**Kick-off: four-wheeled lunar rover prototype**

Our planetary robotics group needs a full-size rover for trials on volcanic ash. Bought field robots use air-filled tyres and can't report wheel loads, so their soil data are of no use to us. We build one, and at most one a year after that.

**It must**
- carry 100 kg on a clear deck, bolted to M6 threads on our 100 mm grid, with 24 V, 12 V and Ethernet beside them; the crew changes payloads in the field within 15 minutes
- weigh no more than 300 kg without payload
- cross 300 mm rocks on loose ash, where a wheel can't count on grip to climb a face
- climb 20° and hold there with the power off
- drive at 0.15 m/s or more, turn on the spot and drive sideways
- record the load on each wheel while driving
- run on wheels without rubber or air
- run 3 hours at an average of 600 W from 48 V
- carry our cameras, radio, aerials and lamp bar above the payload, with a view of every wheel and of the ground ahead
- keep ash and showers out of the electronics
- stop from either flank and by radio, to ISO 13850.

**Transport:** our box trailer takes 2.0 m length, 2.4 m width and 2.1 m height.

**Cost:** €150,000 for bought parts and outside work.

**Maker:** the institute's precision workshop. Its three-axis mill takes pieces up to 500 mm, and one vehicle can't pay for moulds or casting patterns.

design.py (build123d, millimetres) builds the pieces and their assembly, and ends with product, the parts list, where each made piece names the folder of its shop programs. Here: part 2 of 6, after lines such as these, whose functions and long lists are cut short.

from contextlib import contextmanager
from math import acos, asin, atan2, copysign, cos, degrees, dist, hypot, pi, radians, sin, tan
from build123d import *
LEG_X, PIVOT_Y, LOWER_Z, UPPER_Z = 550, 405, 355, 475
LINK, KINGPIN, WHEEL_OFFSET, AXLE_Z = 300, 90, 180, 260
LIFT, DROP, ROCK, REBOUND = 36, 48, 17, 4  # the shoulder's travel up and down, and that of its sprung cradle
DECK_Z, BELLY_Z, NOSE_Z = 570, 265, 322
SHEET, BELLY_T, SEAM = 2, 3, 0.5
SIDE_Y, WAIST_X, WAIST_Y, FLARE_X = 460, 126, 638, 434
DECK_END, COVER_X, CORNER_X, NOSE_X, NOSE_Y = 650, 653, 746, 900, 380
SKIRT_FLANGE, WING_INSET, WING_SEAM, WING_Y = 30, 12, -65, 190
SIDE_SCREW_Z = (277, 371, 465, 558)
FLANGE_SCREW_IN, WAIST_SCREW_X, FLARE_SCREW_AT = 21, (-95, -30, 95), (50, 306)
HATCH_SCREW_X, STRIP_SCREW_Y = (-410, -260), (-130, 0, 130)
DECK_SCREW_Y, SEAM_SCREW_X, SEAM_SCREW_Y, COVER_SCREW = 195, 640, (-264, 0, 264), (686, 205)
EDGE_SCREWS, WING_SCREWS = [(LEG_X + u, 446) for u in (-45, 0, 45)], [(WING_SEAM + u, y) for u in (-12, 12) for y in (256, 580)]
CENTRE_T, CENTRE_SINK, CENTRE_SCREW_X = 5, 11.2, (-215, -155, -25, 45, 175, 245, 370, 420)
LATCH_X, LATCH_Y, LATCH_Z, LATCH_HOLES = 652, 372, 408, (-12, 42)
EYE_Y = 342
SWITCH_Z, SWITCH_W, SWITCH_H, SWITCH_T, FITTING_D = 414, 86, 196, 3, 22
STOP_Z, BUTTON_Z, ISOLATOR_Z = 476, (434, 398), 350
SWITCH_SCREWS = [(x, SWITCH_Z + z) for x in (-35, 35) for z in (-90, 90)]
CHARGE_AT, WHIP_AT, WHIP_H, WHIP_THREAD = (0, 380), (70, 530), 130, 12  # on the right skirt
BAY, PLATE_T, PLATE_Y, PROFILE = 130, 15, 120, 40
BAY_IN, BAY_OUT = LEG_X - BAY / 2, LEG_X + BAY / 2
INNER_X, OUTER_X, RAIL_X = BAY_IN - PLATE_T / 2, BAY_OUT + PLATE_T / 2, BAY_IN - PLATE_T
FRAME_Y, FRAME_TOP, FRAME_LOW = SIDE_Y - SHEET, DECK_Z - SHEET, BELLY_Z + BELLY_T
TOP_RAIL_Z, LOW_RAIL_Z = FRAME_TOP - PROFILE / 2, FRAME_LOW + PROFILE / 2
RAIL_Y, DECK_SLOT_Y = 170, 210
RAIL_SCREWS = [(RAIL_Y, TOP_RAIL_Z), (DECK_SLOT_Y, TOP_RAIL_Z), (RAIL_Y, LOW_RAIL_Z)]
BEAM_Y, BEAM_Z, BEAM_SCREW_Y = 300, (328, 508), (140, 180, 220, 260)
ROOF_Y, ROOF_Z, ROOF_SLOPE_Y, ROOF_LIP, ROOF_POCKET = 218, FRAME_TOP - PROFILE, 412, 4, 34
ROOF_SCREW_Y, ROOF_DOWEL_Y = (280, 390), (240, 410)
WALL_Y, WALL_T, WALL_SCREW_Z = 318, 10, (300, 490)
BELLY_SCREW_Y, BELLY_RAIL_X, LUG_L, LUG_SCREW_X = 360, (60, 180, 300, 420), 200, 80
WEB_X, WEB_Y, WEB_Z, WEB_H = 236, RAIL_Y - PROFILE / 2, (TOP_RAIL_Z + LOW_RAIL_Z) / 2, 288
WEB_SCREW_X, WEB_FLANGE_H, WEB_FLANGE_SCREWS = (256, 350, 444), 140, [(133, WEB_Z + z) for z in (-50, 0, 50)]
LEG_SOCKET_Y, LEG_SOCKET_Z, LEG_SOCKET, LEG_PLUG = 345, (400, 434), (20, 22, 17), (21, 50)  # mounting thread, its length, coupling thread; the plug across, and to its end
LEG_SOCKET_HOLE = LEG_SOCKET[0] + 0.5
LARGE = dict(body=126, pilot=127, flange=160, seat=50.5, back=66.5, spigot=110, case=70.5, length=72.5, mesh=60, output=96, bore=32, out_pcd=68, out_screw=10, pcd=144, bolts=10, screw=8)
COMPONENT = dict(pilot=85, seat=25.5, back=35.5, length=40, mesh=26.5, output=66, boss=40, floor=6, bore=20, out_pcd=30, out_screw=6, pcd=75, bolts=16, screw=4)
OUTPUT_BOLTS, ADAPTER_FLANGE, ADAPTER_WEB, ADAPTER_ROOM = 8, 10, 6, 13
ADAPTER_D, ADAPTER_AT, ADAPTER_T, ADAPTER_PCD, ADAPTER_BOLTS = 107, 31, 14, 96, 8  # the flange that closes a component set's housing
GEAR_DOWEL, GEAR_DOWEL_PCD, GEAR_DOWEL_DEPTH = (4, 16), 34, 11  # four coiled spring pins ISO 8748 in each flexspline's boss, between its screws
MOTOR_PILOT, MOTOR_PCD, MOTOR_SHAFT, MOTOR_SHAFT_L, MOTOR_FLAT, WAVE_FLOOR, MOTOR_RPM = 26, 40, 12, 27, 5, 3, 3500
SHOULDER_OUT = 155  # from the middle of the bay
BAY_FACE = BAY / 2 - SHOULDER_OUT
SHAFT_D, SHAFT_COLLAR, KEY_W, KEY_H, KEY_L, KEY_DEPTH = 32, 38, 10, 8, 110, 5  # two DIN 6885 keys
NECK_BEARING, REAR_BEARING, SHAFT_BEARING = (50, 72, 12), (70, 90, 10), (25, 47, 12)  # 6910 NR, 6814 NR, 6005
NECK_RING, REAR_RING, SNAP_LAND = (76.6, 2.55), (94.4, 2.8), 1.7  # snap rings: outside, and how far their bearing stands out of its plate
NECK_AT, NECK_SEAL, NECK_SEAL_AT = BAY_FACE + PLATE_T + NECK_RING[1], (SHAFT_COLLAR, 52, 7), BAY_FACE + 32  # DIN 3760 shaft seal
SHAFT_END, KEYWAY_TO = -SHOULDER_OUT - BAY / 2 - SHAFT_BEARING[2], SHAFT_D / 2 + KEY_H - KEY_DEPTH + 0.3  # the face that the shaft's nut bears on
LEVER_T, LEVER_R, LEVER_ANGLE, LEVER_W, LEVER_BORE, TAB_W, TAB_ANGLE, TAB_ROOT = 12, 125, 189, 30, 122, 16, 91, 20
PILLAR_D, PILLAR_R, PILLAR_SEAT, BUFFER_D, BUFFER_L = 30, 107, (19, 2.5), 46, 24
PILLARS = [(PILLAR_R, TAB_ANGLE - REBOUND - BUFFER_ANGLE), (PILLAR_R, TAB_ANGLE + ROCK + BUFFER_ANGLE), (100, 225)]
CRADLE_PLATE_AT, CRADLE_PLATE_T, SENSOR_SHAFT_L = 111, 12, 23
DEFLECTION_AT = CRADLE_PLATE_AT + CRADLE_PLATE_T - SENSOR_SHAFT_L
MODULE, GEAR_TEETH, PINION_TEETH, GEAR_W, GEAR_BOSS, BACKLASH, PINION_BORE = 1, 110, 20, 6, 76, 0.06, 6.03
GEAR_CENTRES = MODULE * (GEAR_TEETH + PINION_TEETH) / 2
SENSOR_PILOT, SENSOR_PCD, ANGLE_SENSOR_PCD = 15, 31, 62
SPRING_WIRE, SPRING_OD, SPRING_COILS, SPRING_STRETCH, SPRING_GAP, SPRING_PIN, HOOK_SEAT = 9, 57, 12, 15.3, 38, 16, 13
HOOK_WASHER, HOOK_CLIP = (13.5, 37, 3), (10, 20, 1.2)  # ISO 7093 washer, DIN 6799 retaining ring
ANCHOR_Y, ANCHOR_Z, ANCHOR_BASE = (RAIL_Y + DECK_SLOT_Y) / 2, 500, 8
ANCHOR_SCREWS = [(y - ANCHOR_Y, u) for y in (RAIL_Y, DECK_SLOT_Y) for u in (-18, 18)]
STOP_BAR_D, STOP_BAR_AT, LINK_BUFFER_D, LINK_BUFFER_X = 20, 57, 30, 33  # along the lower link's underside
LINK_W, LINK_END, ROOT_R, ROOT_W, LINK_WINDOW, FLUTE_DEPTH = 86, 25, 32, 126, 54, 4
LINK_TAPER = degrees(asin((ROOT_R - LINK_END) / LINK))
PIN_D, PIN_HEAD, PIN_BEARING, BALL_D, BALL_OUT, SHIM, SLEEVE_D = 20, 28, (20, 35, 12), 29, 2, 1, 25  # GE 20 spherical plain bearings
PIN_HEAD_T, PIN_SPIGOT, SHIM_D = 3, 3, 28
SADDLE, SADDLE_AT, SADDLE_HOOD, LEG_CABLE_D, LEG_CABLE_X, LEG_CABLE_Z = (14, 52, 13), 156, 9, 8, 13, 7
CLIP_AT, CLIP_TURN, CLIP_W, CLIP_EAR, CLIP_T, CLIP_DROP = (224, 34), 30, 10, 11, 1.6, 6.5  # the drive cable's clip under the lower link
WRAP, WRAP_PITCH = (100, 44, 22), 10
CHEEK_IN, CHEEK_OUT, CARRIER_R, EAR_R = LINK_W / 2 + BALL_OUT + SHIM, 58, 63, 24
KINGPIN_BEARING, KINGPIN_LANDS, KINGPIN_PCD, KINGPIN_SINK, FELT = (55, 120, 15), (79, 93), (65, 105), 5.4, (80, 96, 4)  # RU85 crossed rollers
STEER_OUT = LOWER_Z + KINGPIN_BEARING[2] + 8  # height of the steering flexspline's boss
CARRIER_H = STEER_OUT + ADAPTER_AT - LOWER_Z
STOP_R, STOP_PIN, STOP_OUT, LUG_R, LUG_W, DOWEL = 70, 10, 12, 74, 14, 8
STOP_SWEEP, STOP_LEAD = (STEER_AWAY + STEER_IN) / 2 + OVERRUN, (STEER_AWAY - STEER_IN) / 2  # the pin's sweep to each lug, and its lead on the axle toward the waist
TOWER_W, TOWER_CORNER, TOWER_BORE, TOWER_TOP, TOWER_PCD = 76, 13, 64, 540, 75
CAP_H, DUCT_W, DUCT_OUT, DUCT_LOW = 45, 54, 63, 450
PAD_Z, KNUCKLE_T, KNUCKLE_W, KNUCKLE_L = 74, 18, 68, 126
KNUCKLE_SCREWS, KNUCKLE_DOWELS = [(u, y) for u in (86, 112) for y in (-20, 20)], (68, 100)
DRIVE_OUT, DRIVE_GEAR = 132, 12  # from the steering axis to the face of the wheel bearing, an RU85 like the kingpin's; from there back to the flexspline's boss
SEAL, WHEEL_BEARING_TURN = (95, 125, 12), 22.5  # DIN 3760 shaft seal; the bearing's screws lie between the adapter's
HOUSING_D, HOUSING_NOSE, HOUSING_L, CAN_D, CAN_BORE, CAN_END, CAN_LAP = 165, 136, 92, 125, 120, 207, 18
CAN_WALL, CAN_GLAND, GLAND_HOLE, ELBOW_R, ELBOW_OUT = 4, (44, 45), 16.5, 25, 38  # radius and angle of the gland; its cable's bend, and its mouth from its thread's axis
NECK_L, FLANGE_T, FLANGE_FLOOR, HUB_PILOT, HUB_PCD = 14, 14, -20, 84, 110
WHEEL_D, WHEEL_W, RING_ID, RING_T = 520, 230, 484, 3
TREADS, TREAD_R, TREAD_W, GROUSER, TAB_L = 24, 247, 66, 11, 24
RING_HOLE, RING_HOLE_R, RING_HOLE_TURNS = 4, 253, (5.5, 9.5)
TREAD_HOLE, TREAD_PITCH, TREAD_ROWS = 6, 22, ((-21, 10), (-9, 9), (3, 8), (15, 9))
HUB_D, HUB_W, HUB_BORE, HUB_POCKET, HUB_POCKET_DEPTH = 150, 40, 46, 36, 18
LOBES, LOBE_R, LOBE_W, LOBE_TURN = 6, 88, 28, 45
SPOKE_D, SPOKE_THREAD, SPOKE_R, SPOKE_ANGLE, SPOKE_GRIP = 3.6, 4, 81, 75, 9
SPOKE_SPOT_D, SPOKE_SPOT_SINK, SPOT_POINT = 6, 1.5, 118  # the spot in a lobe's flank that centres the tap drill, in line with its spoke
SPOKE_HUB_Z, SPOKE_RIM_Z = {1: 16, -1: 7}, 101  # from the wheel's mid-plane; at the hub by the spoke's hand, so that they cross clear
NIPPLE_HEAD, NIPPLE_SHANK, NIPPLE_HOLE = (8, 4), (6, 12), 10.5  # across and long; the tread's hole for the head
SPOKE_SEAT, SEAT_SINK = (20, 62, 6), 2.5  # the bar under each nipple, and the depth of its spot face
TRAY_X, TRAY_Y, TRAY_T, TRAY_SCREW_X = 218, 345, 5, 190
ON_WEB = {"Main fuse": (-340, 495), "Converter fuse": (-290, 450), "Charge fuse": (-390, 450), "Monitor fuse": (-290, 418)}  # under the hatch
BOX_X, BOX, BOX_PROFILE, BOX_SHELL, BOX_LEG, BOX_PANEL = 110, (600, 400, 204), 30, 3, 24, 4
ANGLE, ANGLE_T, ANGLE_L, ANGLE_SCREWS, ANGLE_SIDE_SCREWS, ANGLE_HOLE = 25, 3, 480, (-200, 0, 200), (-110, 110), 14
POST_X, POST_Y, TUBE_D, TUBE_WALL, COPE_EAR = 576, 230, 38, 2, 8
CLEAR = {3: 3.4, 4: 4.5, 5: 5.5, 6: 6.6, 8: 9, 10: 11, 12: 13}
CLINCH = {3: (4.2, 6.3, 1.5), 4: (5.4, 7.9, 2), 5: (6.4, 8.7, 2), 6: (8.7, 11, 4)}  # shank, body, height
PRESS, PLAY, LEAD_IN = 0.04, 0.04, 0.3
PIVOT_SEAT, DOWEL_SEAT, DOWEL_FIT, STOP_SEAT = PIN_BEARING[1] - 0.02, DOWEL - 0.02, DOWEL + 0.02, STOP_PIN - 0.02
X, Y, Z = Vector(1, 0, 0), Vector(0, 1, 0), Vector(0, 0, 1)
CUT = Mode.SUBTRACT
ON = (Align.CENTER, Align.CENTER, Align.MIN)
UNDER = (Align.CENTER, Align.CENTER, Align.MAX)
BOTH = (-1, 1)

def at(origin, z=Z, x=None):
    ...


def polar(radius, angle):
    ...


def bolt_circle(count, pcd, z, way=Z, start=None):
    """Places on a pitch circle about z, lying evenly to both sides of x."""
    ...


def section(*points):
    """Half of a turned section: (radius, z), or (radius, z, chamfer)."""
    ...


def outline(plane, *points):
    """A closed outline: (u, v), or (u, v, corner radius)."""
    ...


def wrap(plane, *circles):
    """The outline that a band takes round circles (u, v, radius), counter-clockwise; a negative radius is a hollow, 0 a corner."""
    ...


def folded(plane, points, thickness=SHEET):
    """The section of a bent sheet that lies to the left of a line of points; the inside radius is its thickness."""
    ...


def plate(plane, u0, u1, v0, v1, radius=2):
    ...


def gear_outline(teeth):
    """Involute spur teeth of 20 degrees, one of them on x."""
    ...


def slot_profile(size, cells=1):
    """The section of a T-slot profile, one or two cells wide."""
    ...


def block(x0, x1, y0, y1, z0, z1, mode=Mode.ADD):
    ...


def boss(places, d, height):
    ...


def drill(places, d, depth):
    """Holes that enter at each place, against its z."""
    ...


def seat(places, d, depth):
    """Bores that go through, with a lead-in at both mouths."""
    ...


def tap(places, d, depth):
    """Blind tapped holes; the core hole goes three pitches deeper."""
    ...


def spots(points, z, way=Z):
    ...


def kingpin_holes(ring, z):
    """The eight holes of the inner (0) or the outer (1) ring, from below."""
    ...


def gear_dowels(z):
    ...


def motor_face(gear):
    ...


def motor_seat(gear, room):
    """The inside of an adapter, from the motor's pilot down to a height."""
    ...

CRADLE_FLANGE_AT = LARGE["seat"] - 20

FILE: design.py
def make_cradle():
    """Its nose runs in the inner plate, and holds the seal that keeps the bay's dust from the gear."""
    neck, nose, mouth = NECK_BEARING[0] / 2 + 0.01, NECK_AT - NECK_BEARING[2] - 1, LARGE["seat"]
    pilot, flange, room, seal = LARGE["pilot"] / 2, LARGE["flange"] / 2, LARGE["output"] / 2 + 0.5, NECK_SEAL[1] / 2
    outside = [(neck, nose, 0.5), (neck, NECK_AT), (28, NECK_AT), (28, -66), (room + 5.5, -28), (room + 5.5, -6), (pilot + 4, -6, 1), (pilot + 4, CRADLE_FLANGE_AT), (flange, CRADLE_FLANGE_AT, 1), (flange, mouth, 0.5)]
    inside = [(pilot, mouth, 0.5), (pilot, 0), (room, 0), (room, -26), (seal, NECK_SEAL_AT + NECK_SEAL[2] + 1), (seal, NECK_SEAL_AT), (SHAFT_COLLAR / 2 + 1.5, NECK_SEAL_AT), (SHAFT_COLLAR / 2 + 1.5, nose)]
    with BuildPart() as cradle:
        revolve(section(*outside, *inside), Axis.Z)
        drill(bolt_circle(LARGE["bolts"], LARGE["pcd"], mouth), LARGE["screw"], mouth - CRADLE_FLANGE_AT)
    return cradle.part


def make_shoulder_shaft():
    middle, journal = -SHOULDER_OUT, SHAFT_BEARING[0] / 2 + 0.005
    hub, bearing = middle - ROOT_W / 2, SHAFT_END
    with BuildPart() as shaft:
        revolve(section((0, 4), (LARGE["bore"] / 2 - 0.01, 4, 0.5), (LARGE["bore"] / 2 - 0.01, 0), (44, 0, 0.5), (44, -14, 0.5), (SHAFT_COLLAR / 2, -14), (SHAFT_COLLAR / 2, middle + ROOT_W / 2, 0.8),
                        (SHAFT_D / 2 - 0.01, middle + ROOT_W / 2), (SHAFT_D / 2 - 0.01, hub + 1, 0.5), (journal, hub + 1), (journal, bearing + 1, 0.5), (8.8, bearing + 1), (8.8, bearing - 2),
                        (10, bearing - 2), (10, bearing - 12, 1), (0, bearing - 12)), Axis.Z)
        drill(bolt_circle(OUTPUT_BOLTS, LARGE["out_pcd"], 0), CLEAR[10], 14)
        drill([at((0, 0, bearing - 12), -Z)], 6.1, 1)  # centres the encoder's magnet, which stands clear of the steel
        for side in BOTH:
            with BuildSketch(Plane.YZ.offset(side * (SHAFT_D / 2 - KEY_DEPTH))), Locations((0, middle)):
                SlotOverall(KEY_L, KEY_W, rotation=90)
            extrude(amount=side * KEY_H, mode=CUT)
    return shaft.part


def make_shaft_spacer():
    """Clamps the lower link against the shaft's collar."""
    gap = (BAY - ROOT_W) / 2
    with BuildPart() as spacer:
        revolve(section((12.55, 0), (21, 0), (21, gap - 0.5), (15.5, gap - 0.5), (15.5, gap), (12.55, gap)), Axis.Z)
    return spacer.part


def make_spring_lever():
    """A ring with an arm for the springs and a tab for the buffers; the tab's root sweeps round them, and takes the drive's peak."""
    ring = LARGE["flange"] / 2 + 2
    with BuildPart() as lever:
        with BuildSketch(Plane.XZ) as blank:
            Circle(ring)
            with Locations(polar(LEVER_R / 2, LEVER_ANGLE)):
                SlotCenterToCenter(LEVER_R, LEVER_W, rotation=LEVER_ANGLE)
            with Locations(polar(PILLAR_R / 2, TAB_ANGLE)):
                RectangleRounded(PILLAR_R + TAB_W, TAB_W, 4, rotation=TAB_ANGLE)
            for angle, radius in ((LEVER_ANGLE, 6), (TAB_ANGLE, TAB_ROOT)):
                roots = [corner for corner in blank.vertices() if abs(hypot(corner.X, corner.Y) - ring) < 0.01]
                fillet(ShapeList(roots).sort_by_distance(polar(ring, angle))[:2], radius)
        extrude(amount=LEVER_T / 2, both=True)
        face = at((0, -LEVER_T / 2, 0), -Y, X)
        seat([face], LEVER_BORE, LEVER_T)
        drill([face * place for place in bolt_circle(LARGE["bolts"], LARGE["pcd"], 0)], CLEAR[LARGE["screw"]], LEVER_T)
        seat([face * Pos(polar(LEVER_R, LEVER_ANGLE))], SPRING_PIN, LEVER_T)
    return lever.part


HOOK_FROM, HOOK_TO = SPRING_GAP - SPRING_WIRE / 2 - 0.5, SPRING_GAP + SPRING_WIRE / 2 + 0.5
HOOK_CLIP_AT = HOOK_TO + HOOK_WASHER[2]


def make_spring_pin():
    """Pressed in at its middle; at each end a hook lies between its shoulder and a large washer, which a retaining ring holds."""
    r, groove, beyond = HOOK_SEAT / 2, HOOK_CLIP[0] / 2, HOOK_CLIP_AT + HOOK_CLIP[2] + 0.05
    half = [(SPRING_PIN / 2 + PRESS / 2, HOOK_FROM), (r, HOOK_FROM), (r, HOOK_CLIP_AT), (groove, HOOK_CLIP_AT), (groove, beyond), (r, beyond), (r, HOOK_CLIP_AT + 4, 0.5), (0, HOOK_CLIP_AT + 4)]
    with BuildPart() as pin:
        revolve(section(*[(point[0], -point[1], *point[2:]) for point in half[::-1]], *half), Axis.Z)
    return pin.part


def spring_ends():
    """(y, z) of the lever's pin and of the anchor's."""
    y, z = polar(LEVER_R, LEVER_ANGLE)
    return (PIVOT_Y + y, LOWER_Z + z), (ANCHOR_Y, ANCHOR_Z)


HOOK_OVER = (HOOK_SEAT + SPRING_WIRE) / 2  # from a pin's axis to the middle of the wire
SPRING_L = round(dist(*spring_ends()) + 2 * HOOK_OVER + 0.1, 1)


def make_spring():
    mean, wire = (SPRING_OD - SPRING_WIRE) / 2, SPRING_WIRE / 2
    with BuildPart() as spring:
        revolve(section((mean - wire, 2 * mean - wire), (mean + wire, 2 * mean - wire), (mean + wire, SPRING_L - 2 * mean + wire), (mean - wire, SPRING_L - 2 * mean + wire)), Axis.Z)
        for z, way in ((mean, Y), (SPRING_L - mean, -Y)):
            with BuildSketch(Plane.XY.offset(z)), Locations((mean, 0)):
                Circle(wire)
            revolve(axis=Axis((0, 0, z), way), revolution_arc=240)
        block(-SPRING_OD, SPRING_OD, -SPRING_OD, SPRING_OD, 0, SPRING_L, Mode.INTERSECT)
    return spring.part


def make_spring_anchor():
    """Hangs under the top rail, in both of its slots."""
    drop, (y, u) = ANCHOR_Z - ROOF_Z, ANCHOR_SCREWS[-1]
    with BuildPart() as anchor:
        extrude(plate(Plane.XY, -y - 9, y + 9, -u - 9, u + 9, 4), -ANCHOR_BASE)
        extrude(outline(Plane.XZ, (-17, -ANCHOR_BASE), (-17, drop - 16, 12), (17, drop - 16, 12), (17, -ANCHOR_BASE)), LEVER_T / 2, both=True)
        drill(spots(ANCHOR_SCREWS, 0), CLEAR[8], ANCHOR_BASE)
        drill([at((0, LEVER_T / 2, drop), Y)], SPRING_PIN, LEVER_T)
    return anchor.part


PILLAR_L = CRADLE_PLATE_AT - BAY_FACE - PLATE_T


def make_pillar():
    """It has a spigot and an M12 screw at each end."""
    spigot, r, out = PILLAR_SEAT[0] / 2 - 0.03, PILLAR_D / 2, PILLAR_SEAT[1] - 0.5
    with BuildPart() as pillar:
        revolve(section((0, -out), (spigot, -out, 0.5), (spigot, 0), (r, 0, 0.5), (r, PILLAR_L, 0.5), (spigot, PILLAR_L), (spigot, PILLAR_L + out, 0.5), (0, PILLAR_L + out)), Axis.Z)
        tap([Pos(0, 0, PILLAR_L + out), at((0, 0, -out), -Z)], 12, 26)
    return pillar.part


def pillar_seats(places, thickness):
    """Alike in both faces, so that a plate serves left and right: one takes the spigot, the other the screw's head."""
    drill(places, CLEAR[12], thickness)
    drill([*places, *[place * at((0, 0, -thickness), -Z) for place in places]], *PILLAR_SEAT)


def make_stop_bar():
    """Lies between the shoulder plates; the hanging leg rests on its buffers."""
    with BuildPart() as bar:
        revolve(section((0, -BAY / 2), (STOP_BAR_D / 2, -BAY / 2, 0.5), (STOP_BAR_D / 2, BAY / 2, 0.5), (0, BAY / 2)), Axis.Z)
        tap([at((0, 0, side * BAY / 2), side * Z) for side in BOTH], 10, 22)
    return bar.part


def make_cradle_plate():
    ears = [polar(*pillar) for pillar in PILLARS]
    with BuildPart() as support:
        extrude(wrap(Plane.XZ, *[(*ear, PILLAR_D / 2) for ear in ears], (0, 0, 56)), CRADLE_PLATE_T / 2, both=True)
        face = at((0, -CRADLE_PLATE_T / 2, 0), -Y, X)
        sensor = face * Rot(0, 0, TAB_ANGLE) * Pos(GEAR_CENTRES, 0)
        seat([face], REAR_BEARING[1], CRADLE_PLATE_T)
        pillar_seats([face * Pos(ear) for ear in ears], CRADLE_PLATE_T)
        seat([sensor], SENSOR_PILOT, CRADLE_PLATE_T)
        drill([sensor * place for place in bolt_circle(2, SENSOR_PCD, 0)], CLEAR[3], CRADLE_PLATE_T)
    return support.part


GEAR_HUB = CRADLE_PLATE_AT - REAR_RING[1] - DEFLECTION_AT


def make_deflection_gear():
    with BuildPart() as gear:
        extrude(gear_outline(GEAR_TEETH), GEAR_W)
        boss([Pos()], GEAR_BOSS, GEAR_HUB)
        drill([Pos(0, 0, GEAR_HUB)], REAR_BEARING[0] - 0.07, GEAR_HUB)
    return gear.part


def make_deflection_pinion():
    with BuildPart() as pinion:
        extrude(gear_outline(PINION_TEETH), GEAR_W)
        boss([Pos()], 12, GEAR_W + 4)
        drill([Pos(0, 0, GEAR_W + 4)], PINION_BORE, GEAR_W + 4)
    return pinion.part


# ---------------------------------------------------------------- links


def pivot_seats(*xs):
    """A shouldered seat in each side."""
    mouths = [at((x, side * LINK_W / 2, 0), side * Y) for x in xs for side in BOTH]
    drill(mouths, BALL_D + 1, LINK_W / 2)
    drill(mouths, PIVOT_SEAT, PIN_BEARING[2])
    with Locations(*mouths):
        Cone(PIVOT_SEAT / 2, PIVOT_SEAT / 2 + LEAD_IN, LEAD_IN, align=UNDER, mode=CUT)


def make_upper_link():
    with BuildPart() as link:
        extrude(wrap(Plane.XZ, (0, 0, LINK_END), (LINK, 0, LINK_END)), LINK_W / 2, both=True)
        extrude(plate(Plane.XY, 96, LINK - 28, -LINK_WINDOW / 2, LINK_WINDOW / 2, 9), LINK_END, both=True, mode=CUT)
        extrude(plate(Plane.XY.offset(-LINK_END), 30, 86, -LINK_WINDOW / 2, LINK_WINDOW / 2, 9), 40, mode=CUT)
        for side in BOTH:
            extrude(plate(Plane.XZ.offset(-side * LINK_W / 2), 34, LINK - 34, -17, 17, 7), side * FLUTE_DEPTH, mode=CUT)
        pivot_seats(0, LINK)
    return link.part


def on_link(x):
    """On the lower link's sloping back."""
    return Rot(0, LINK_TAPER, 0) * Pos(x, 0, ROOT_R)


def clip_seat(side):
    """Under a rail of the lower link; the clip lies askew, so that the cable leaves it to that side and outward."""
    return Rot(0, -LINK_TAPER, 0) * at((CLIP_AT[0], side * CLIP_AT[1], -ROOT_R), -Z, (*polar(1, -side * CLIP_TURN), 0))


def wrap_section(x, inset=0):
    return plate(Plane.YZ.offset(x), inset - WRAP[1] / 2, WRAP[1] / 2 - inset, inset, WRAP[2] - inset, 9 - inset)


def make_cable_wrap():
    """A split, corrugated sleeve round both leg cables."""
    with BuildPart() as sleeve:
        extrude(wrap_section(0, 2), WRAP[0])
        for x in range(WRAP_PITCH // 2, WRAP[0], WRAP_PITCH):
            extrude(wrap_section(x), WRAP_PITCH / 2)
        extrude(wrap_section(0, 3), WRAP[0], mode=CUT)
    return sleeve.part


def make_cable_saddle():
    """Both leg cables snap into it from below; its hood holds the last rib of their wrap down on the lower link."""
    long, wide, high = SADDLE
    hood = -long / 2 - SADDLE_HOOD
    with BuildPart() as saddle:
        extrude(plate(Plane.XY, -long / 2, long / 2, -wide / 2, wide / 2), high)
        extrude(outline(Plane.YZ.offset(hood), (-wide / 2, 0), (wide / 2, 0), (wide / 2, WRAP[2] + 3, 9), (-wide / 2, WRAP[2] + 3, 9)), SADDLE_HOOD + 2)
        for inset, depth in ((2, SADDLE_HOOD), (0, WRAP_PITCH / 2 + 0.2)):
            half, top = WRAP[1] / 2 - inset, WRAP[2] - inset
            extrude(outline(Plane.YZ.offset(-long / 2), (-half, 0), (half, 0), (half, top, 9 - inset), (-half, top, 9 - inset)), -depth, mode=CUT)
        with BuildSketch(Plane.YZ), Locations(*[(side * LEG_CABLE_X, LEG_CABLE_Z) for side in BOTH]):
            Circle(LEG_CABLE_D / 2)
            Rectangle(LEG_CABLE_D - 1.5, LEG_CABLE_Z, align=(Align.CENTER, Align.MAX))
        extrude(amount=long, both=True, mode=CUT)
        drill([Pos(0, 0, high)], CLEAR[4], high)
    return saddle.part


def make_lower_link(keyways=True):
    """The driven link, keyed to the shoulder shaft."""
    with BuildPart() as link:
        extrude(wrap(Plane.XZ, (0, 0, ROOT_R), (LINK, 0, LINK_END)), ROOT_W / 2, both=True)
        for side in BOTH:
            edge, root = side * LINK_W / 2, side * (ROOT_W / 2 + 1)
            extrude(outline(Plane.XY, (42, root), (42, edge), (LINK + 30, edge), (LINK + 30, root)), ROOT_R, both=True, mode=CUT)
            extrude(plate(Plane.XZ.offset(-edge), 62, LINK - 34, -19, 19, 7), side * FLUTE_DEPTH, mode=CUT)
        extrude(plate(Plane.XY, SADDLE_AT + 9, LINK - 28, -LINK_WINDOW / 2, LINK_WINDOW / 2, 9), ROOT_R, both=True, mode=CUT)
        extrude(plate(Plane.XY.offset(-ROOT_R), 40, SADDLE_AT - 7, -LINK_WINDOW / 2, LINK_WINDOW / 2, 9), 52, mode=CUT)
        seat([at((0, ROOT_W / 2, 0), Y)], SHAFT_D, ROOT_W)
        if keyways:
            block(-KEYWAY_TO, KEYWAY_TO, -ROOT_W / 2, ROOT_W / 2, -KEY_W / 2, KEY_W / 2, CUT)
        pivot_seats(LINK)
        tap([on_link(SADDLE_AT), *[clip_seat(side) for side in BOTH]], 4, 8)
    return link.part


def pivot_pin(grip):
    """It ends short of its cap, so that the cap's screw clamps cheeks, shims, inner rings and sleeve."""
    r, end = PIN_D / 2 - 0.005, PIN_SPIGOT + 0.5 - grip
    with BuildPart() as pin:
        revolve(section((0, PIN_HEAD_T), (PIN_HEAD / 2, PIN_HEAD_T, 0.8), (PIN_HEAD / 2, 0), (r, 0), (r, end, 1), (0, end)), Axis.Z)
        tap([Pos(0, 0, PIN_HEAD_T)], 8, 12)  # for a puller
        tap([at((0, 0, end), -Z)], 8, 16)
    return pin.part


def make_pin_cap():
    """No higher than the pin's head, which the steered wheel just clears; countersunk for ISO 10642 M8."""
    r, sink, hole = PIN_D / 2 - 0.05, 2.24 * 8 / 2, CLEAR[8] / 2
    with BuildPart() as cap:
        revolve(section((hole, -PIN_SPIGOT), (r, -PIN_SPIGOT, 0.5), (r, 0), (PIN_HEAD / 2, 0), (PIN_HEAD / 2, PIN_HEAD_T, 0.8), (sink, PIN_HEAD_T), (hole, PIN_HEAD_T - sink + hole)), Axis.Z)
    return cap.part


def make_outer_pin():
    return pivot_pin(2 * CHEEK_OUT)


def make_inner_pin():
    return pivot_pin(BAY + 2 * PLATE_T)


SLEEVE_L = LINK_W - 2 * (PIN_BEARING[2] + BALL_OUT)


def sleeve(length):
    with BuildPart() as tube:
        revolve(section((PIN_D / 2 + 0.05, 0, 0.4), (SLEEVE_D / 2, 0), (SLEEVE_D / 2, length), (PIN_D / 2 + 0.05, length, 0.4)), Axis.Z)
    return tube.part


def make_bearing_sleeve():
    return sleeve(SLEEVE_L)


def make_link_spacer():
    return sleeve(BAY / 2 - LINK_W / 2 - BALL_OUT - SHIM)


# ---------------------------------------------------------------- steering


def gear_bore(boss_at):
    """From a crossed-roller bearing's face inward: its pocket, the room for the flexspline whose boss lies at a height, and the circular spline's seat."""
    (_, outside, width), ledge, top = KINGPIN_BEARING, boss_at + COMPONENT["seat"], boss_at + ADAPTER_AT
    pocket, land, room, pilot = (outside + PLAY) / 2, KINGPIN_LANDS[1] / 2, COMPONENT["output"] / 2, COMPONENT["pilot"] / 2
    return (pocket + LEAD_IN, 0), (pocket, LEAD_IN), (pocket, width), (land, width), (land, width + 2), (room, width + 2), (room, ledge), (pilot, ledge), (pilot, top - LEAD_IN), (pilot + LEAD_IN, top)


def gear_bore_threads(boss_at, turn=0):
    tap(within(Rot(0, 0, turn), kingpin_holes(1, KINGPIN_BEARING[2])), 5, 12)
    tap(bolt_circle(COMPONENT["bolts"], COMPONENT["pcd"], boss_at + COMPONENT["seat"]), 4, 12)
    tap(bolt_circle(ADAPTER_BOLTS, ADAPTER_PCD, boss_at + ADAPTER_AT), 5, 13)


def flexspline_seat(z):
    """The threads and dowel holes in the face that a flexspline drives."""
    tap(bolt_circle(OUTPUT_BOLTS, COMPONENT["out_pcd"], z), COMPONENT["out_screw"], 16)
    drill(gear_dowels(z), GEAR_DOWEL[0], GEAR_DOWEL_DEPTH)


def make_carrier():
    """Its origin lies on the steering axis, at the height of the lower pivot; x points outward."""
    rise, boss_at = UPPER_Z - LOWER_Z, STEER_OUT - LOWER_Z
    with BuildPart() as carrier:
        with BuildSketch() as base:
            for side in BOTH:  # the lugs of the steering's hard stop
                with Locations(Rot(0, 0, side * STOP_SWEEP) * Pos(LUG_R / 2, side * (STOP_PIN + LUG_W) / 2)):
                    Rectangle(LUG_R, LUG_W)
            Circle(LUG_R, mode=Mode.INTERSECT)
            Circle(CARRIER_R)
            with Locations((-CARRIER_R / 2, 0)), GridLocations(0, CHEEK_IN + CHEEK_OUT, 1, 2):
                Rectangle(CARRIER_R, CHEEK_OUT - CHEEK_IN)
            fillet([corner for corner in base.vertices() if abs(hypot(corner.X, corner.Y) - CARRIER_R) < 0.01 and abs(corner.Y) > 0.01], 8.5)
        extrude(amount=CARRIER_H)
        cheek = [(-KINGPIN, rise, EAR_R), (-KINGPIN, 0, EAR_R), (-56, -11, -11), (-20, 0, 0), (-20, CARRIER_H, 0), (-36, CARRIER_H + 12, -12)]
        for side in BOTH:
            extrude(wrap(Plane.XZ.offset(-side * CHEEK_IN), *cheek), -side * (CHEEK_OUT - CHEEK_IN))
        revolve(section((0, 0), *gear_bore(boss_at), (0, CARRIER_H)), Axis.Z, mode=CUT)
        gear_bore_threads(boss_at)
        seat([at((-KINGPIN, CHEEK_OUT, z), Y) for z in (0, rise)], PIN_D, 2 * CHEEK_OUT)
    return carrier.part


def adapter_body():
    """Centres on a circular spline, and carries its gearmotor."""
    face, pilot, flange, top, room = motor_face(COMPONENT), COMPONENT["pilot"] / 2, ADAPTER_D / 2, ADAPTER_AT + ADAPTER_T, COMPONENT["length"]
    revolve(section((pilot, ADAPTER_AT, 0.5), (flange, ADAPTER_AT, 0.5), (flange, top, 0.5), (pilot, top), (pilot, face, 0.5), *motor_seat(COMPONENT, room), (pilot, room)), Axis.Z)
    drill(bolt_circle(ADAPTER_BOLTS, ADAPTER_PCD, top), CLEAR[5], ADAPTER_T)
    drill(bolt_circle(4, MOTOR_PCD, face), CLEAR[5], ADAPTER_WEB)


def make_steering_adapter():
    """With the tower's threads."""
    with BuildPart() as adapter:
        adapter_body()
        tap(bolt_circle(4, TOWER_PCD, motor_face(COMPONENT)), 5, 9)
    return adapter.part


def octagon(plane, inset=0):
    a = TOWER_W / 2 - inset
    b = a - TOWER_CORNER
    return outline(plane, (a, -b), (a, b), (b, a), (-b, a), (-a, b), (-a, -b), (-b, -a), (b, -a))


TOWER_H = TOWER_TOP - STEER_OUT - motor_face(COMPONENT)


def make_motor_tower():
    with BuildPart() as tower:
        extrude(octagon(Plane.XY), TOWER_H)
        drill([Pos(0, 0, TOWER_H)], TOWER_BORE, TOWER_H)
        drill(bolt_circle(4, TOWER_PCD, TOWER_H), CLEAR[5], TOWER_H)
    return tower.part


def make_steering_cap():
    """With the duct that leads the motor's cable down on the inboard side."""
    wall, low, face = 3, DUCT_LOW - TOWER_TOP, -TOWER_W / 2
    with BuildPart() as cap:
        extrude(octagon(Plane.XY), CAP_H)
        extrude(outline(Plane.XZ, (-20, CAP_H), (-DUCT_OUT, CAP_H, 36), (-DUCT_OUT, low + 14, 8), (face - 12, low), (face - 0.3, low), (face - 0.3, 0), (-20, 0)), DUCT_W / 2 - wall, both=True)
        drill([at((0, 0, 0), -Z)], TOWER_BORE, CAP_H - wall)
        extrude(outline(Plane.XZ, (0, CAP_H - wall), (wall - DUCT_OUT, CAP_H - wall, 33), (wall - DUCT_OUT, low), (face, low), (face, 0), (0, 0)), DUCT_W / 2 - 2 * wall, both=True, mode=CUT)
        boss(bolt_circle(4, TOWER_PCD, 0), 12, CAP_H)
        drill(bolt_circle(4, TOWER_PCD, CAP_H), 9.2, CAP_H - 4)
        drill(bolt_circle(4, TOWER_PCD, 4), CLEAR[5], 4)
    return cap.part


KNUCKLE_H, RING_SEAT = STEER_OUT - AXLE_Z - PAD_Z, LOWER_Z - AXLE_Z - PAD_Z


def stop_hole(hand):
    return Pos(*polar(STOP_R, hand * STOP_LEAD), KNUCKLE_T)


def make_knuckle():
    """Its origin lies on the steering axis, in the face that the gear housing is bolted to; the stop pin takes the hole toward the waist."""
    ring, (bore, _, width) = RING_SEAT, KINGPIN_BEARING
    land, journal, neck, spigot = KINGPIN_LANDS[0] / 2, bore / 2 - 0.01, COMPONENT["boss"] / 2 + 1, COMPONENT["bore"] / 2 - 0.01
    with BuildPart() as knuckle:
        extrude(wrap(Plane.XY, (0, 0, FELT[1] / 2), (KNUCKLE_L - 8, 8 - KNUCKLE_W / 2, 8), (KNUCKLE_L - 8, KNUCKLE_W / 2 - 8, 8)), KNUCKLE_T)
        revolve(section((0, KNUCKLE_T), (land, KNUCKLE_T), (land, ring), (journal, ring), (journal, ring + width, 0.5), (neck, ring + width), (neck, KNUCKLE_H), (spigot, KNUCKLE_H),
                        (spigot, KNUCKLE_H + 4, 0.5), (0, KNUCKLE_H + 4)), Axis.Z)
        drill(kingpin_holes(0, 0), CLEAR[5], ring)
        flexspline_seat(KNUCKLE_H)
        drill(spots(KNUCKLE_SCREWS, KNUCKLE_T), CLEAR[8], KNUCKLE_T)
        drill(spots([(u, 0) for u in KNUCKLE_DOWELS], KNUCKLE_T), DOWEL_SEAT, KNUCKLE_T)
        drill([stop_hole(hand) for hand in BOTH], STOP_SEAT, KNUCKLE_T)
    return knuckle.part


# ---------------------------------------------------------------- drive: z runs inboard from the wheel bearing's face, x is up


def make_motor_adapter():
    with BuildPart() as adapter:
        adapter_body()
    return adapter.part


def can_holes(d):
    return [at((*polar(d / 2, angle), HOUSING_L + CAN_LAP / 2), (*polar(1, angle), 0)) for angle in range(45, 360, 90)]


def make_gear_housing():
    """The wheel's own bearing stands in its nose, behind the seal, so that the gear carries torque only."""
    front, step, end, inside = -SEAL[2], 4, HOUSING_L + CAN_LAP, ADAPTER_D / 2 + 1
    with BuildPart() as housing:
        revolve(section((SEAL[1] / 2, front, 0.5), (HOUSING_NOSE / 2, front, 1), (HOUSING_NOSE / 2, step), (HOUSING_D / 2, step, 3), (HOUSING_D / 2, HOUSING_L, 3), (CAN_BORE / 2 - 0.05, HOUSING_L),
                        (CAN_BORE / 2 - 0.05, end, 0.5), (inside, end, 0.5), (inside, DRIVE_GEAR + ADAPTER_AT), *gear_bore(DRIVE_GEAR)[::-1], (SEAL[1] / 2, 0)), Axis.Z)
        block(PAD_Z, HOUSING_D, -HOUSING_D, HOUSING_D, front, end, CUT)
        gear_bore_threads(DRIVE_GEAR, WHEEL_BEARING_TURN)
        tap([at((PAD_Z, y, DRIVE_OUT - u), X) for u, y in KNUCKLE_SCREWS], 8, 13)
        drill([at((PAD_Z, 0, DRIVE_OUT - u), X) for u in KNUCKLE_DOWELS], DOWEL + PLAY, 12)
        drill(can_holes(CAN_BORE), 4, 8)
    return housing.part


def make_motor_can():
    with BuildPart() as can:
        revolve(section((CAN_BORE / 2, HOUSING_L, 0.5), (CAN_D / 2, HOUSING_L), (CAN_D / 2, CAN_END, 1.5), (0, CAN_END), (0, CAN_END - CAN_WALL), (CAN_BORE / 2, CAN_END - CAN_WALL)), Axis.Z)
        drill([Pos(*polar(*CAN_GLAND), CAN_END)], GLAND_HOLE, CAN_WALL)
        drill(can_holes(CAN_D), CLEAR[4], 5)
    return can.part


def make_wheel_flange():
    """Bolted into the wheel bearing's inner ring; the flexspline drives its end."""
    face, pilot, recess = -NECK_L - FLANGE_T, HUB_PILOT / 2 - 0.02, HUB_PILOT / 2 - 4
    land, journal, spigot = KINGPIN_LANDS[0] / 2, KINGPIN_BEARING[0] / 2 - 0.01, COMPONENT["bore"] / 2 - 0.01
    with BuildPart() as flange:
        revolve(section((0, FLANGE_FLOOR), (recess, FLANGE_FLOOR), (recess, face - 5), (pilot, face - 5, 0.5), (pilot, face), (HOUSING_NOSE / 2, face, 0.5), (HOUSING_NOSE / 2, -NECK_L, 0.5),
                        (SEAL[0] / 2, -NECK_L), (SEAL[0] / 2, -1, 1), (land, -1), (land, 0), (journal, 0), (journal, DRIVE_GEAR, 0.5), (spigot, DRIVE_GEAR), (spigot, DRIVE_GEAR + 4, 0.5),
                        (0, DRIVE_GEAR + 4)), Axis.Z)
        drill(within(Rot(0, 0, WHEEL_BEARING_TURN), kingpin_holes(0, FLANGE_FLOOR)), CLEAR[5], -FLANGE_FLOOR)
        flexspline_seat(DRIVE_GEAR)
        drill(bolt_circle(4, HUB_PCD, -NECK_L, start=0), 10, FLANGE_T)
    return flange.part


# ---------------------------------------------------------------- wheel: z runs outward from its mid-plane


def spoke_lines():
    """For each spoke: where it enters its lobe, where its nipple's head bears, its hand, and the place of its seat under a tread plate, with x toward the nearer ring."""
    lines = []
    for side in BOTH:
        for k in range(LOBES):
            lobe = k * 360 / LOBES + (LOBE_TURN if side < 0 else 0)
            for way in BOTH:
                start = Vector(SPOKE_R, way * LOBE_W / 2, side * SPOKE_HUB_Z[side * way]).rotate(Axis.Z, lobe)
                normal = X.rotate(Axis.Z, lobe + way * SPOKE_ANGLE)
                hole = normal * (TREAD_R + SHEET / 2) + Z * side * SPOKE_RIM_Z
                run = (hole - start).normalized()
                bar = at(normal * TREAD_R + Z * side * (WHEEL_W / 2 - RING_T - SPOKE_SEAT[0] / 2), normal, Z * side)
                lines.append((start, hole - run * ((SHEET / 2 + SEAT_SINK) / run.dot(normal)), side * way, bar))
    return lines


SPOKE_L = round(min((end - start).length for start, end, *_ in spoke_lines())) + SPOKE_GRIP + NIPPLE_HEAD[1]


def spoke_spots():
    """In the hub: the middle of each spot's rim, with z along its spoke."""
    return [at(start, end - start) * Pos(0, 0, -SPOKE_SPOT_SINK) for start, end, *_ in spoke_lines()]


SPOKE_TAP = SPOKE_GRIP - SPOKE_SPOT_SINK + 0.5


def make_hub():
    with BuildPart() as hub:
        for side in BOTH:
            with BuildSketch() as lobed:
                Circle(HUB_D / 2)
                with PolarLocations(LOBE_R - 10, LOBES, LOBE_TURN if side < 0 else 0):
                    RectangleRounded(20, LOBE_W, 2)
                fillet([corner for corner in lobed.vertices() if abs(hypot(corner.X, corner.Y) - HUB_D / 2) < 0.01 and abs(corner.Y) > 0.01], 4.2)  # the cutter's radius
            extrude(amount=side * HUB_W / 2)
        drill([Pos(0, 0, HUB_W / 2)], HUB_BORE, HUB_W)
        drill([at((0, 0, -HUB_W / 2), -Z)], HUB_PILOT, 8)
        drill(bolt_circle(4, HUB_PCD, HUB_W / 2, start=0), HUB_POCKET, HUB_POCKET_DEPTH)
        drill(bolt_circle(4, HUB_PCD, HUB_W / 2, start=0), CLEAR[10], HUB_W)
        drill([spot * Pos(0, 0, SPOKE_SPOT_D) for spot in spoke_spots()], SPOKE_SPOT_D, SPOKE_SPOT_D)
        with Locations(*spoke_spots()):
            Cone(0, SPOKE_SPOT_D / 2, SPOKE_SPOT_D / 2 / tan(radians(SPOT_POINT / 2)), align=UNDER, mode=CUT)
        tap(spoke_spots(), SPOKE_THREAD, SPOKE_TAP)
    return hub.part


def make_hub_cap():
    """Its rim is caught between hub and wheel flange."""
    r, top = HUB_BORE / 2 - 0.2, HUB_W - 6
    with BuildPart() as cap:
        revolve(section((r - 2, 0), (HUB_PILOT / 2 - 1, 0), (HUB_PILOT / 2 - 1, 3), (r, 3), (r, top, 0.5), (0, top), (0, top - 2), (r - 2, top - 2)), Axis.Z)
    return cap.part

def make_tread_plate():
    """It lies on z = 0, across x; one edge is turned up as the grouser."""
    half = WHEEL_W / 2 - RING_T
    with BuildPart() as tread:
        extrude(folded(Plane.YZ, [(-TREAD_W / 2, 0), (TREAD_W / 2, 0), (TREAD_W / 2, GROUSER)]), half, both=True)
        block(-WHEEL_W / 2, WHEEL_W / 2, -TAB_L / 2, TAB_L / 2, 0, SHEET)
        drill(spots([((k - (count - 1) / 2) * TREAD_PITCH, row) for row, count in TREAD_ROWS for k in range(count)], SHEET), TREAD_HOLE, SHEET)
        drill(spots([(side * SPOKE_RIM_Z, 0) for side in BOTH], SHEET), NIPPLE_HOLE, SHEET)  # a nipple passes one of them to its seat
    return tread.part


def make_rim_ring():
    with BuildPart() as ring:
        with BuildSketch():
            Circle(WHEEL_D / 2)
            Circle(RING_ID / 2, mode=CUT)
            with PolarLocations(TREAD_R + SHEET / 2, TREADS):
                Rectangle(SHEET + 0.3, TAB_L + 0.3, mode=CUT)
            for turn in RING_HOLE_TURNS:
                with PolarLocations(RING_HOLE_R, TREADS, turn):
                    Circle(RING_HOLE / 2, mode=CUT)
        extrude(amount=RING_T / 2, both=True)
    return ring.part


def nipple_place(hand):
    """In its seat: the middle of the spot face, with z along the spoke."""
    start, end, _, bar = next(line for line in spoke_lines() if line[2] == hand)
    return bar.inverse() * at(end, end - start)


def spoke_seat(hand):
    """A bar in the corner of tread plate and ring, which takes the spoke's pull to the ring; its spot face is square to the spoke."""
    nipple = nipple_place(hand)
    with BuildPart() as bar:
        Box(*SPOKE_SEAT, align=UNDER)
        drill([nipple * Pos(0, 0, SPOKE_SEAT[2])], NIPPLE_HEAD[0] + 0.5, SPOKE_SEAT[2])
        drill([nipple], NIPPLE_SHANK[0] + 0.2, NIPPLE_SHANK[1])
    return bar.part


def make_spoke_seat():
    return spoke_seat(1)


def make_mirrored_spoke_seat():
    return spoke_seat(-1)


SPOKE_ENDS = (12, 20)


def make_spoke():
    wire, thread = SPOKE_D / 2, SPOKE_THREAD / 2
    with BuildPart() as spoke:
        revolve(section((0, 0), (thread, 0), (thread, SPOKE_ENDS[0]), (wire, SPOKE_ENDS[0]), (wire, SPOKE_L - SPOKE_ENDS[1]), (thread, SPOKE_L - SPOKE_ENDS[1]), (thread, SPOKE_L), (0, SPOKE_L)), Axis.Z)
    return spoke.part


def make_spoke_nipple():
    """It turns on its flat head, by a spoke key on the square inside the drum."""
    (head, high), (shank, long) = NIPPLE_HEAD, NIPPLE_SHANK
    with BuildPart() as nipple:
        revolve(section((SPOKE_THREAD / 2, -long), (shank / 2, -long), (shank / 2, 0), (head / 2, 0), (head / 2, high, 1), (SPOKE_THREAD / 2, high)), Axis.Z)
        with Locations((0, 0, -long)), PolarLocations(shank / 2 + 0.7, 4):
            Box(2, shank, 5, align=ON, mode=CUT)
    return nipple.part


# ---------------------------------------------------------------- frame


def across(points, y=PLATE_T / 2):
    return [at((u, y, z), Y) for u, z in points]


RAIL_ACCESS = across([(RAIL_Y - ANCHOR_Y, side * TRAY_SCREW_X) for side in BOTH], PROFILE / 2)  # for the driver of the tray's screws


def make_top_rail():
    with BuildPart() as rail:
        extrude(slot_profile(PROFILE, 2), RAIL_X, both=True)
        drill([at((u, 0, side * RAIL_X), side * Z) for u in (-PROFILE / 2, PROFILE / 2) for side in BOTH], 8, 24)
        drill(RAIL_ACCESS, CLEAR[8], PROFILE)
    return rail.part


def make_low_rail():
    with BuildPart() as rail:
        extrude(slot_profile(PROFILE), RAIL_X, both=True)
        drill([at((0, 0, side * RAIL_X), side * Z) for side in BOTH], 8, 24)
    return rail.part


def make_cross_beam():
    with BuildPart() as beam:
        extrude(slot_profile(PROFILE), BEAM_Y, both=True)
    return beam.part


WEB_SCREWS = [(x, z) for x in WEB_SCREW_X for z in (LOW_RAIL_Z, TOP_RAIL_Z)]


def web_body():
    """Ties both rails to an inner plate, and so takes the frame's twist; its origin lies at the height of its middle."""
    bend = RAIL_X - 4 * SHEET
    block(WEB_X, bend, WEB_Y - SHEET, WEB_Y, -WEB_H / 2, WEB_H / 2)
    extrude(folded(Plane.XY, [(RAIL_X, PLATE_Y), (RAIL_X, WEB_Y), (bend, WEB_Y)]), WEB_FLANGE_H / 2, both=True)
    drill(across([(x, z - WEB_Z) for x, z in WEB_SCREWS], WEB_Y), CLEAR[8], SHEET)
    drill([at((RAIL_X, y, z - WEB_Z), X) for y, z in WEB_FLANGE_SCREWS], CLEAR[8], SHEET)


def make_shear_web():
    with BuildPart() as web:
        web_body()
    return web.part


def make_fuse_web():
    """The front left web, with the holes of the fuse holders."""
    with BuildPart() as web:
        web_body()
        drill(across([screw for name, (x, z) in ON_WEB.items() for screw in module_screws(name, -x, z - WEB_Z)], WEB_Y), CLINCH[4][0], SHEET)
    return web.part


def about_shoulder(radius, angle):
    y, z = polar(radius, angle)
    return PIVOT_Y + y, LOWER_Z + z


STOP_BAR = about_shoulder(hypot(STOP_BAR_AT, ROOT_R + LINK_BUFFER_D / 2), LINK_TAPER - DROP - degrees(atan2(ROOT_R + LINK_BUFFER_D / 2, STOP_BAR_AT)))
ROOF_DOWELS = [(y, TOP_RAIL_Z) for y in ROOF_DOWEL_Y]
BEAM_SCREWS = [(y, z) for y in BEAM_SCREW_Y for z in BEAM_Z]
ROOF_SCREWS = [(y, TOP_RAIL_Z) for y in ROOF_SCREW_Y]
WALL_SCREWS = [(WALL_Y, z) for z in WALL_SCREW_Z]


def shoulder_plate_body():
    """What both shoulder plates have; their x is the rover's y."""
    extrude(plate(Plane.XZ, PLATE_Y, FRAME_Y, FRAME_LOW, FRAME_TOP, 1), PLATE_T / 2, both=True)
    extrude(plate(Plane.XZ, PLATE_Y + 26, WALL_Y - 16, BEAM_Z[0] + 22, BEAM_Z[1] - 22, 16), PLATE_T / 2, both=True, mode=CUT)
    drill(across(BEAM_SCREWS + ROOF_SCREWS), CLEAR[8], PLATE_T)
    drill(across(WALL_SCREWS), CLEAR[5], PLATE_T)
    drill(across([STOP_BAR]), CLEAR[10], PLATE_T)
    seat(across(ROOF_DOWELS), DOWEL_FIT, PLATE_T)
    seat(across([(PIVOT_Y, UPPER_Z)]), PIN_D, PLATE_T)
    tap([at((FRAME_Y, 0, z), X) for z in SIDE_SCREW_Z], 5, 7)
    tap([at((BELLY_SCREW_Y, 0, FRAME_LOW), -Z)], 5, 11)


ANGLE_SENSOR_SCREWS = [about_shoulder(ANGLE_SENSOR_PCD / 2, angle) for angle in (0, 120, 240)]


def make_inner_plate():
    with BuildPart() as inner:
        shoulder_plate_body()
        seat(across([(PIVOT_Y, LOWER_Z)]), NECK_BEARING[1], PLATE_T)
        drill(across(RAIL_SCREWS), CLEAR[8], PLATE_T)
        drill(across(WEB_FLANGE_SCREWS), 8, PLATE_T)
        pillar_seats(across([about_shoulder(*pillar) for pillar in PILLARS]), PLATE_T)
    return inner.part


def make_outer_plate():
    with BuildPart() as outer:
        shoulder_plate_body()
        seat(across([(PIVOT_Y, LOWER_Z)]), SHAFT_BEARING[1], PLATE_T)
        drill(across(ANGLE_SENSOR_SCREWS), 4, PLATE_T)
        drill(across([(LEG_SOCKET_Y, z) for z in LEG_SOCKET_Z]), LEG_SOCKET_HOLE, PLATE_T)
        extrude(plate(Plane.XZ, PLATE_Y - 20, WALL_Y - 16, FRAME_LOW - 20, BEAM_Z[0] - 22, 16), PLATE_T / 2, both=True, mode=CUT)
        tap([Pos(DECK_SCREW_Y, 0, FRAME_TOP)], 5, 11)
    return outer.part


ROOF_SLOPE = degrees(atan2(FRAME_TOP - ROOF_LIP - ROOF_Z, FRAME_Y - ROOF_SLOPE_Y))


def make_bay_roof():
    """Ties the two plates and dowels them in line, and takes a lifting eye and a gantry foot; the raised link meets the pad on its slope."""
    sides = lambda points: [at((y, side * BAY / 2, z), side * Y) for y, z in points for side in BOTH]
    with BuildPart() as roof:
        extrude(outline(Plane.XZ, (ROOF_Y, ROOF_Z), (ROOF_SLOPE_Y, ROOF_Z), (FRAME_Y, FRAME_TOP - ROOF_LIP), (FRAME_Y, FRAME_TOP), (ROOF_Y, FRAME_TOP)), BAY / 2, both=True)
        for span in ((POST_Y + 22, EYE_Y - 16), (EYE_Y + 16, ROOF_SLOPE_Y - 4)):
            extrude(plate(Plane.XY.offset(FRAME_TOP), *span, 24 - BAY / 2, BAY / 2 - 24, 9), -ROOF_POCKET, mode=CUT)
        tap(sides(ROOF_SCREWS), 8, 17)
        drill(sides(ROOF_DOWELS), DOWEL_SEAT, 11)
        tap([Pos(EYE_Y, 0, FRAME_TOP)], 12, 22)
        tap([Pos(POST_Y, side * (POST_X - LEG_X), FRAME_TOP) for side in BOTH], 10, 20)
        tap([Pos(y, x - LEG_X, FRAME_TOP) for x, y in EDGE_SCREWS], 4, 7)
    return roof.part


def make_bay_wall():
    """Keeps the dust of the leg's bay out of the body."""
    with BuildPart() as wall:
        block(WALL_Y - WALL_T / 2, WALL_Y + WALL_T / 2, -BAY / 2, BAY / 2, FRAME_LOW, ROOF_Z - SEAM)
        tap([at((y, side * BAY / 2, z), side * Y) for y, z in WALL_SCREWS for side in BOTH], 5, 12)
    return wall.part


# ---------------------------------------------------------------- shell

FLARE = degrees(atan2(WAIST_Y - SIDE_Y, FLARE_X - WAIST_X))


def on_flare(side, along, inward):
    """A point of the slanting facet, measured from the waist's corner."""
    u, v = polar(1, -FLARE)
    return side * (WAIST_X + along * u + inward * v), WAIST_Y + along * v - inward * u


def waist_outline(inward):
    """The x of the waist's corner and of the flare's, on a line that runs inside the skirt."""
    shift = inward * tan(radians(FLARE / 2))
    return WAIST_X - shift, FLARE_X - shift


FLANGE_SCREWS = [(x, WAIST_Y - FLANGE_SCREW_IN) for x in WAIST_SCREW_X] + [on_flare(side, along, FLANGE_SCREW_IN) for side in BOTH for along in FLARE_SCREW_AT]


RELIEF = 2 * SHEET + 1.5  # the skirt's flanges are cut free at the corners


def skirt_body(hand):
    """Five facets, and a flange on top of the middle three; hand -1 turns the screws' pattern round."""
    relief = FRAME_TOP - RELIEF
    line = [(BAY_IN, SIDE_Y), (FLARE_X, SIDE_Y), (WAIST_X, WAIST_Y), (-WAIST_X, WAIST_Y), (-FLARE_X, SIDE_Y), (-BAY_IN, SIDE_Y)]
    extrude(folded(Plane.XY.offset(BELLY_Z), line), relief - BELLY_Z)
    for start, end in zip(line[1:4], line[2:5]):
        run = Vector(end) - Vector(start)
        facet = Plane((*start, 0), Z.cross(run), run).offset(3)
        extrude(folded(facet, [(8, FRAME_TOP), (0, FRAME_TOP), (0, relief)]), run.length - 6)
        top = Plane((*start, FRAME_TOP), run, Z)
        extrude(outline(top, (3, 8), (run.length - 3, 8), (run.length - 12, SKIRT_FLANGE), (12, SKIRT_FLANGE)), -SHEET)
    for side in BOTH:
        block(side * (FLARE_X + 3), side * BAY_IN, FRAME_Y, SIDE_Y, relief, FRAME_TOP)
        drill([at((side * INNER_X, SIDE_Y, z), Y) for z in SIDE_SCREW_Z], CLEAR[5], SHEET)
    drill(spots([(hand * x, y) for x, y in FLANGE_SCREWS], FRAME_TOP), CLINCH[4][0], SHEET)


def make_right_skirt():
    """With holes for a second stop button, the charging socket and the radio stop's antenna."""
    with BuildPart() as skirt:
        skirt_body(1)
        drill(across([(0, STOP_Z), CHARGE_AT], WAIST_Y), FITTING_D + 0.4, SHEET)
        drill(across([WHIP_AT], WAIST_Y), WHIP_THREAD + 0.5, SHEET)
    return skirt.part


def make_left_skirt():
    """With the window for the switch plate."""
    with BuildPart() as skirt:
        skirt_body(-1)
        extrude(plate(Plane.XZ.offset(-WAIST_Y), -28, 28, SWITCH_Z - 88, SWITCH_Z + 88, 6), SHEET, mode=CUT)
        drill(across(SWITCH_SCREWS, WAIST_Y), CLINCH[4][0], SHEET)
    return skirt.part


def make_waist_sealant():
    """Fills the relief between two of the skirt's flanges."""
    ends = ((3, 0), (3, 8), (12, SKIRT_FLANGE))
    with BuildPart() as plug:
        extrude(outline(Plane.XY, *[(WAIST_X - u, WAIST_Y - v) for u, v in ends[::-1]], (WAIST_X, WAIST_Y, 2 * SHEET), *[on_flare(1, *end) for end in ends]), RELIEF / 2, both=True)
    return plug.part


FLARE_L = hypot(FLARE_X - WAIST_X, WAIST_Y - SIDE_Y)
DECK_STRIP_Y = (DECK_SLOT_Y + PROFILE / 2, on_flare(1, FLARE_L - 12, SKIRT_FLANGE)[1])


def make_flare_sealant():
    """Fills the relief at the end of the skirt's flange, beside the leg's bay."""
    flange = [on_flare(1, FLARE_L - u, v) for u, v in ((3, 0), (3, 8), (12, SKIRT_FLANGE))]
    with BuildPart() as plug:
        extrude(outline(Plane.XY, *flange, (FLARE_X + 3, DECK_STRIP_Y[1]), (FLARE_X + 3, SIDE_Y), (FLARE_X, SIDE_Y)), RELIEF / 2, both=True)
    return plug.part


def angle_body(length, holes, d):
    """Along x, its legs along y and z, with holes (x, y) in the first."""
    extrude(outline(Plane.YZ, (0, 0), (ANGLE, 0), (ANGLE, ANGLE_T), (ANGLE_T, ANGLE_T), (ANGLE_T, ANGLE), (0, ANGLE)), length / 2, both=True)
    drill(spots(holes, ANGLE_T), d, ANGLE_T)


LUG_SCREWS = [(sx * LUG_SCREW_X, sy * (WAIST_Y - SHEET - ANGLE_HOLE)) for sx in BOTH for sy in BOTH]


def make_skirt_lug():
    """Ties the skirt's waist to the belly plate."""
    with BuildPart() as lug:
        angle_body(LUG_L, [(side * LUG_SCREW_X, ANGLE_HOLE) for side in BOTH], CLINCH[5][0])
    return lug.part


def make_corner_strip():
    with BuildPart() as strip:
        extrude(plate(Plane.XZ, BAY_OUT, DECK_END, BELLY_Z, FRAME_TOP, 1), SHEET / 2, both=True)
        drill(across([(OUTER_X, z) for z in SIDE_SCREW_Z], SHEET / 2), CLEAR[5], SHEET)
        drill(across([(LATCH_X + LATCH_HOLES[0], LATCH_Z)], SHEET / 2), CLINCH[3][0], SHEET)
    return strip.part


DECK_RAIL_SCREW_X = (*HATCH_SCREW_X, *[BOX_X + x for x in ANGLE_SCREWS])


def wing(side):
    """A side deck panel, from the seam to the bay deck on that side of it."""
    waist, flare = waist_outline(WING_INSET)
    seam, end = WING_SEAM + side * SEAM, side * (FLARE_X - SEAM)
    edge = SIDE_Y - WING_INSET - (FLARE_X - SEAM - flare) * tan(radians(FLARE))
    mine = lambda x: side * (x - seam) > 0
    with BuildPart() as panel:
        extrude(outline(Plane.XY, (seam, WING_Y), (end, WING_Y), (end, edge), (side * waist, WAIST_Y - WING_INSET), (seam, WAIST_Y - WING_INSET)), SHEET / 2, both=True)
        drill(spots([(x, y) for x, y in FLANGE_SCREWS + WING_SCREWS if mine(x)], SHEET / 2), CLEAR[4], SHEET)
        drill(spots([(x, DECK_SLOT_Y) for x in DECK_RAIL_SCREW_X + CENTRE_SCREW_X if mine(x)], SHEET / 2), CLEAR[5], SHEET)
    return panel.part


def make_front_wing():
    return wing(-1)


def make_rear_wing():
    return wing(1)
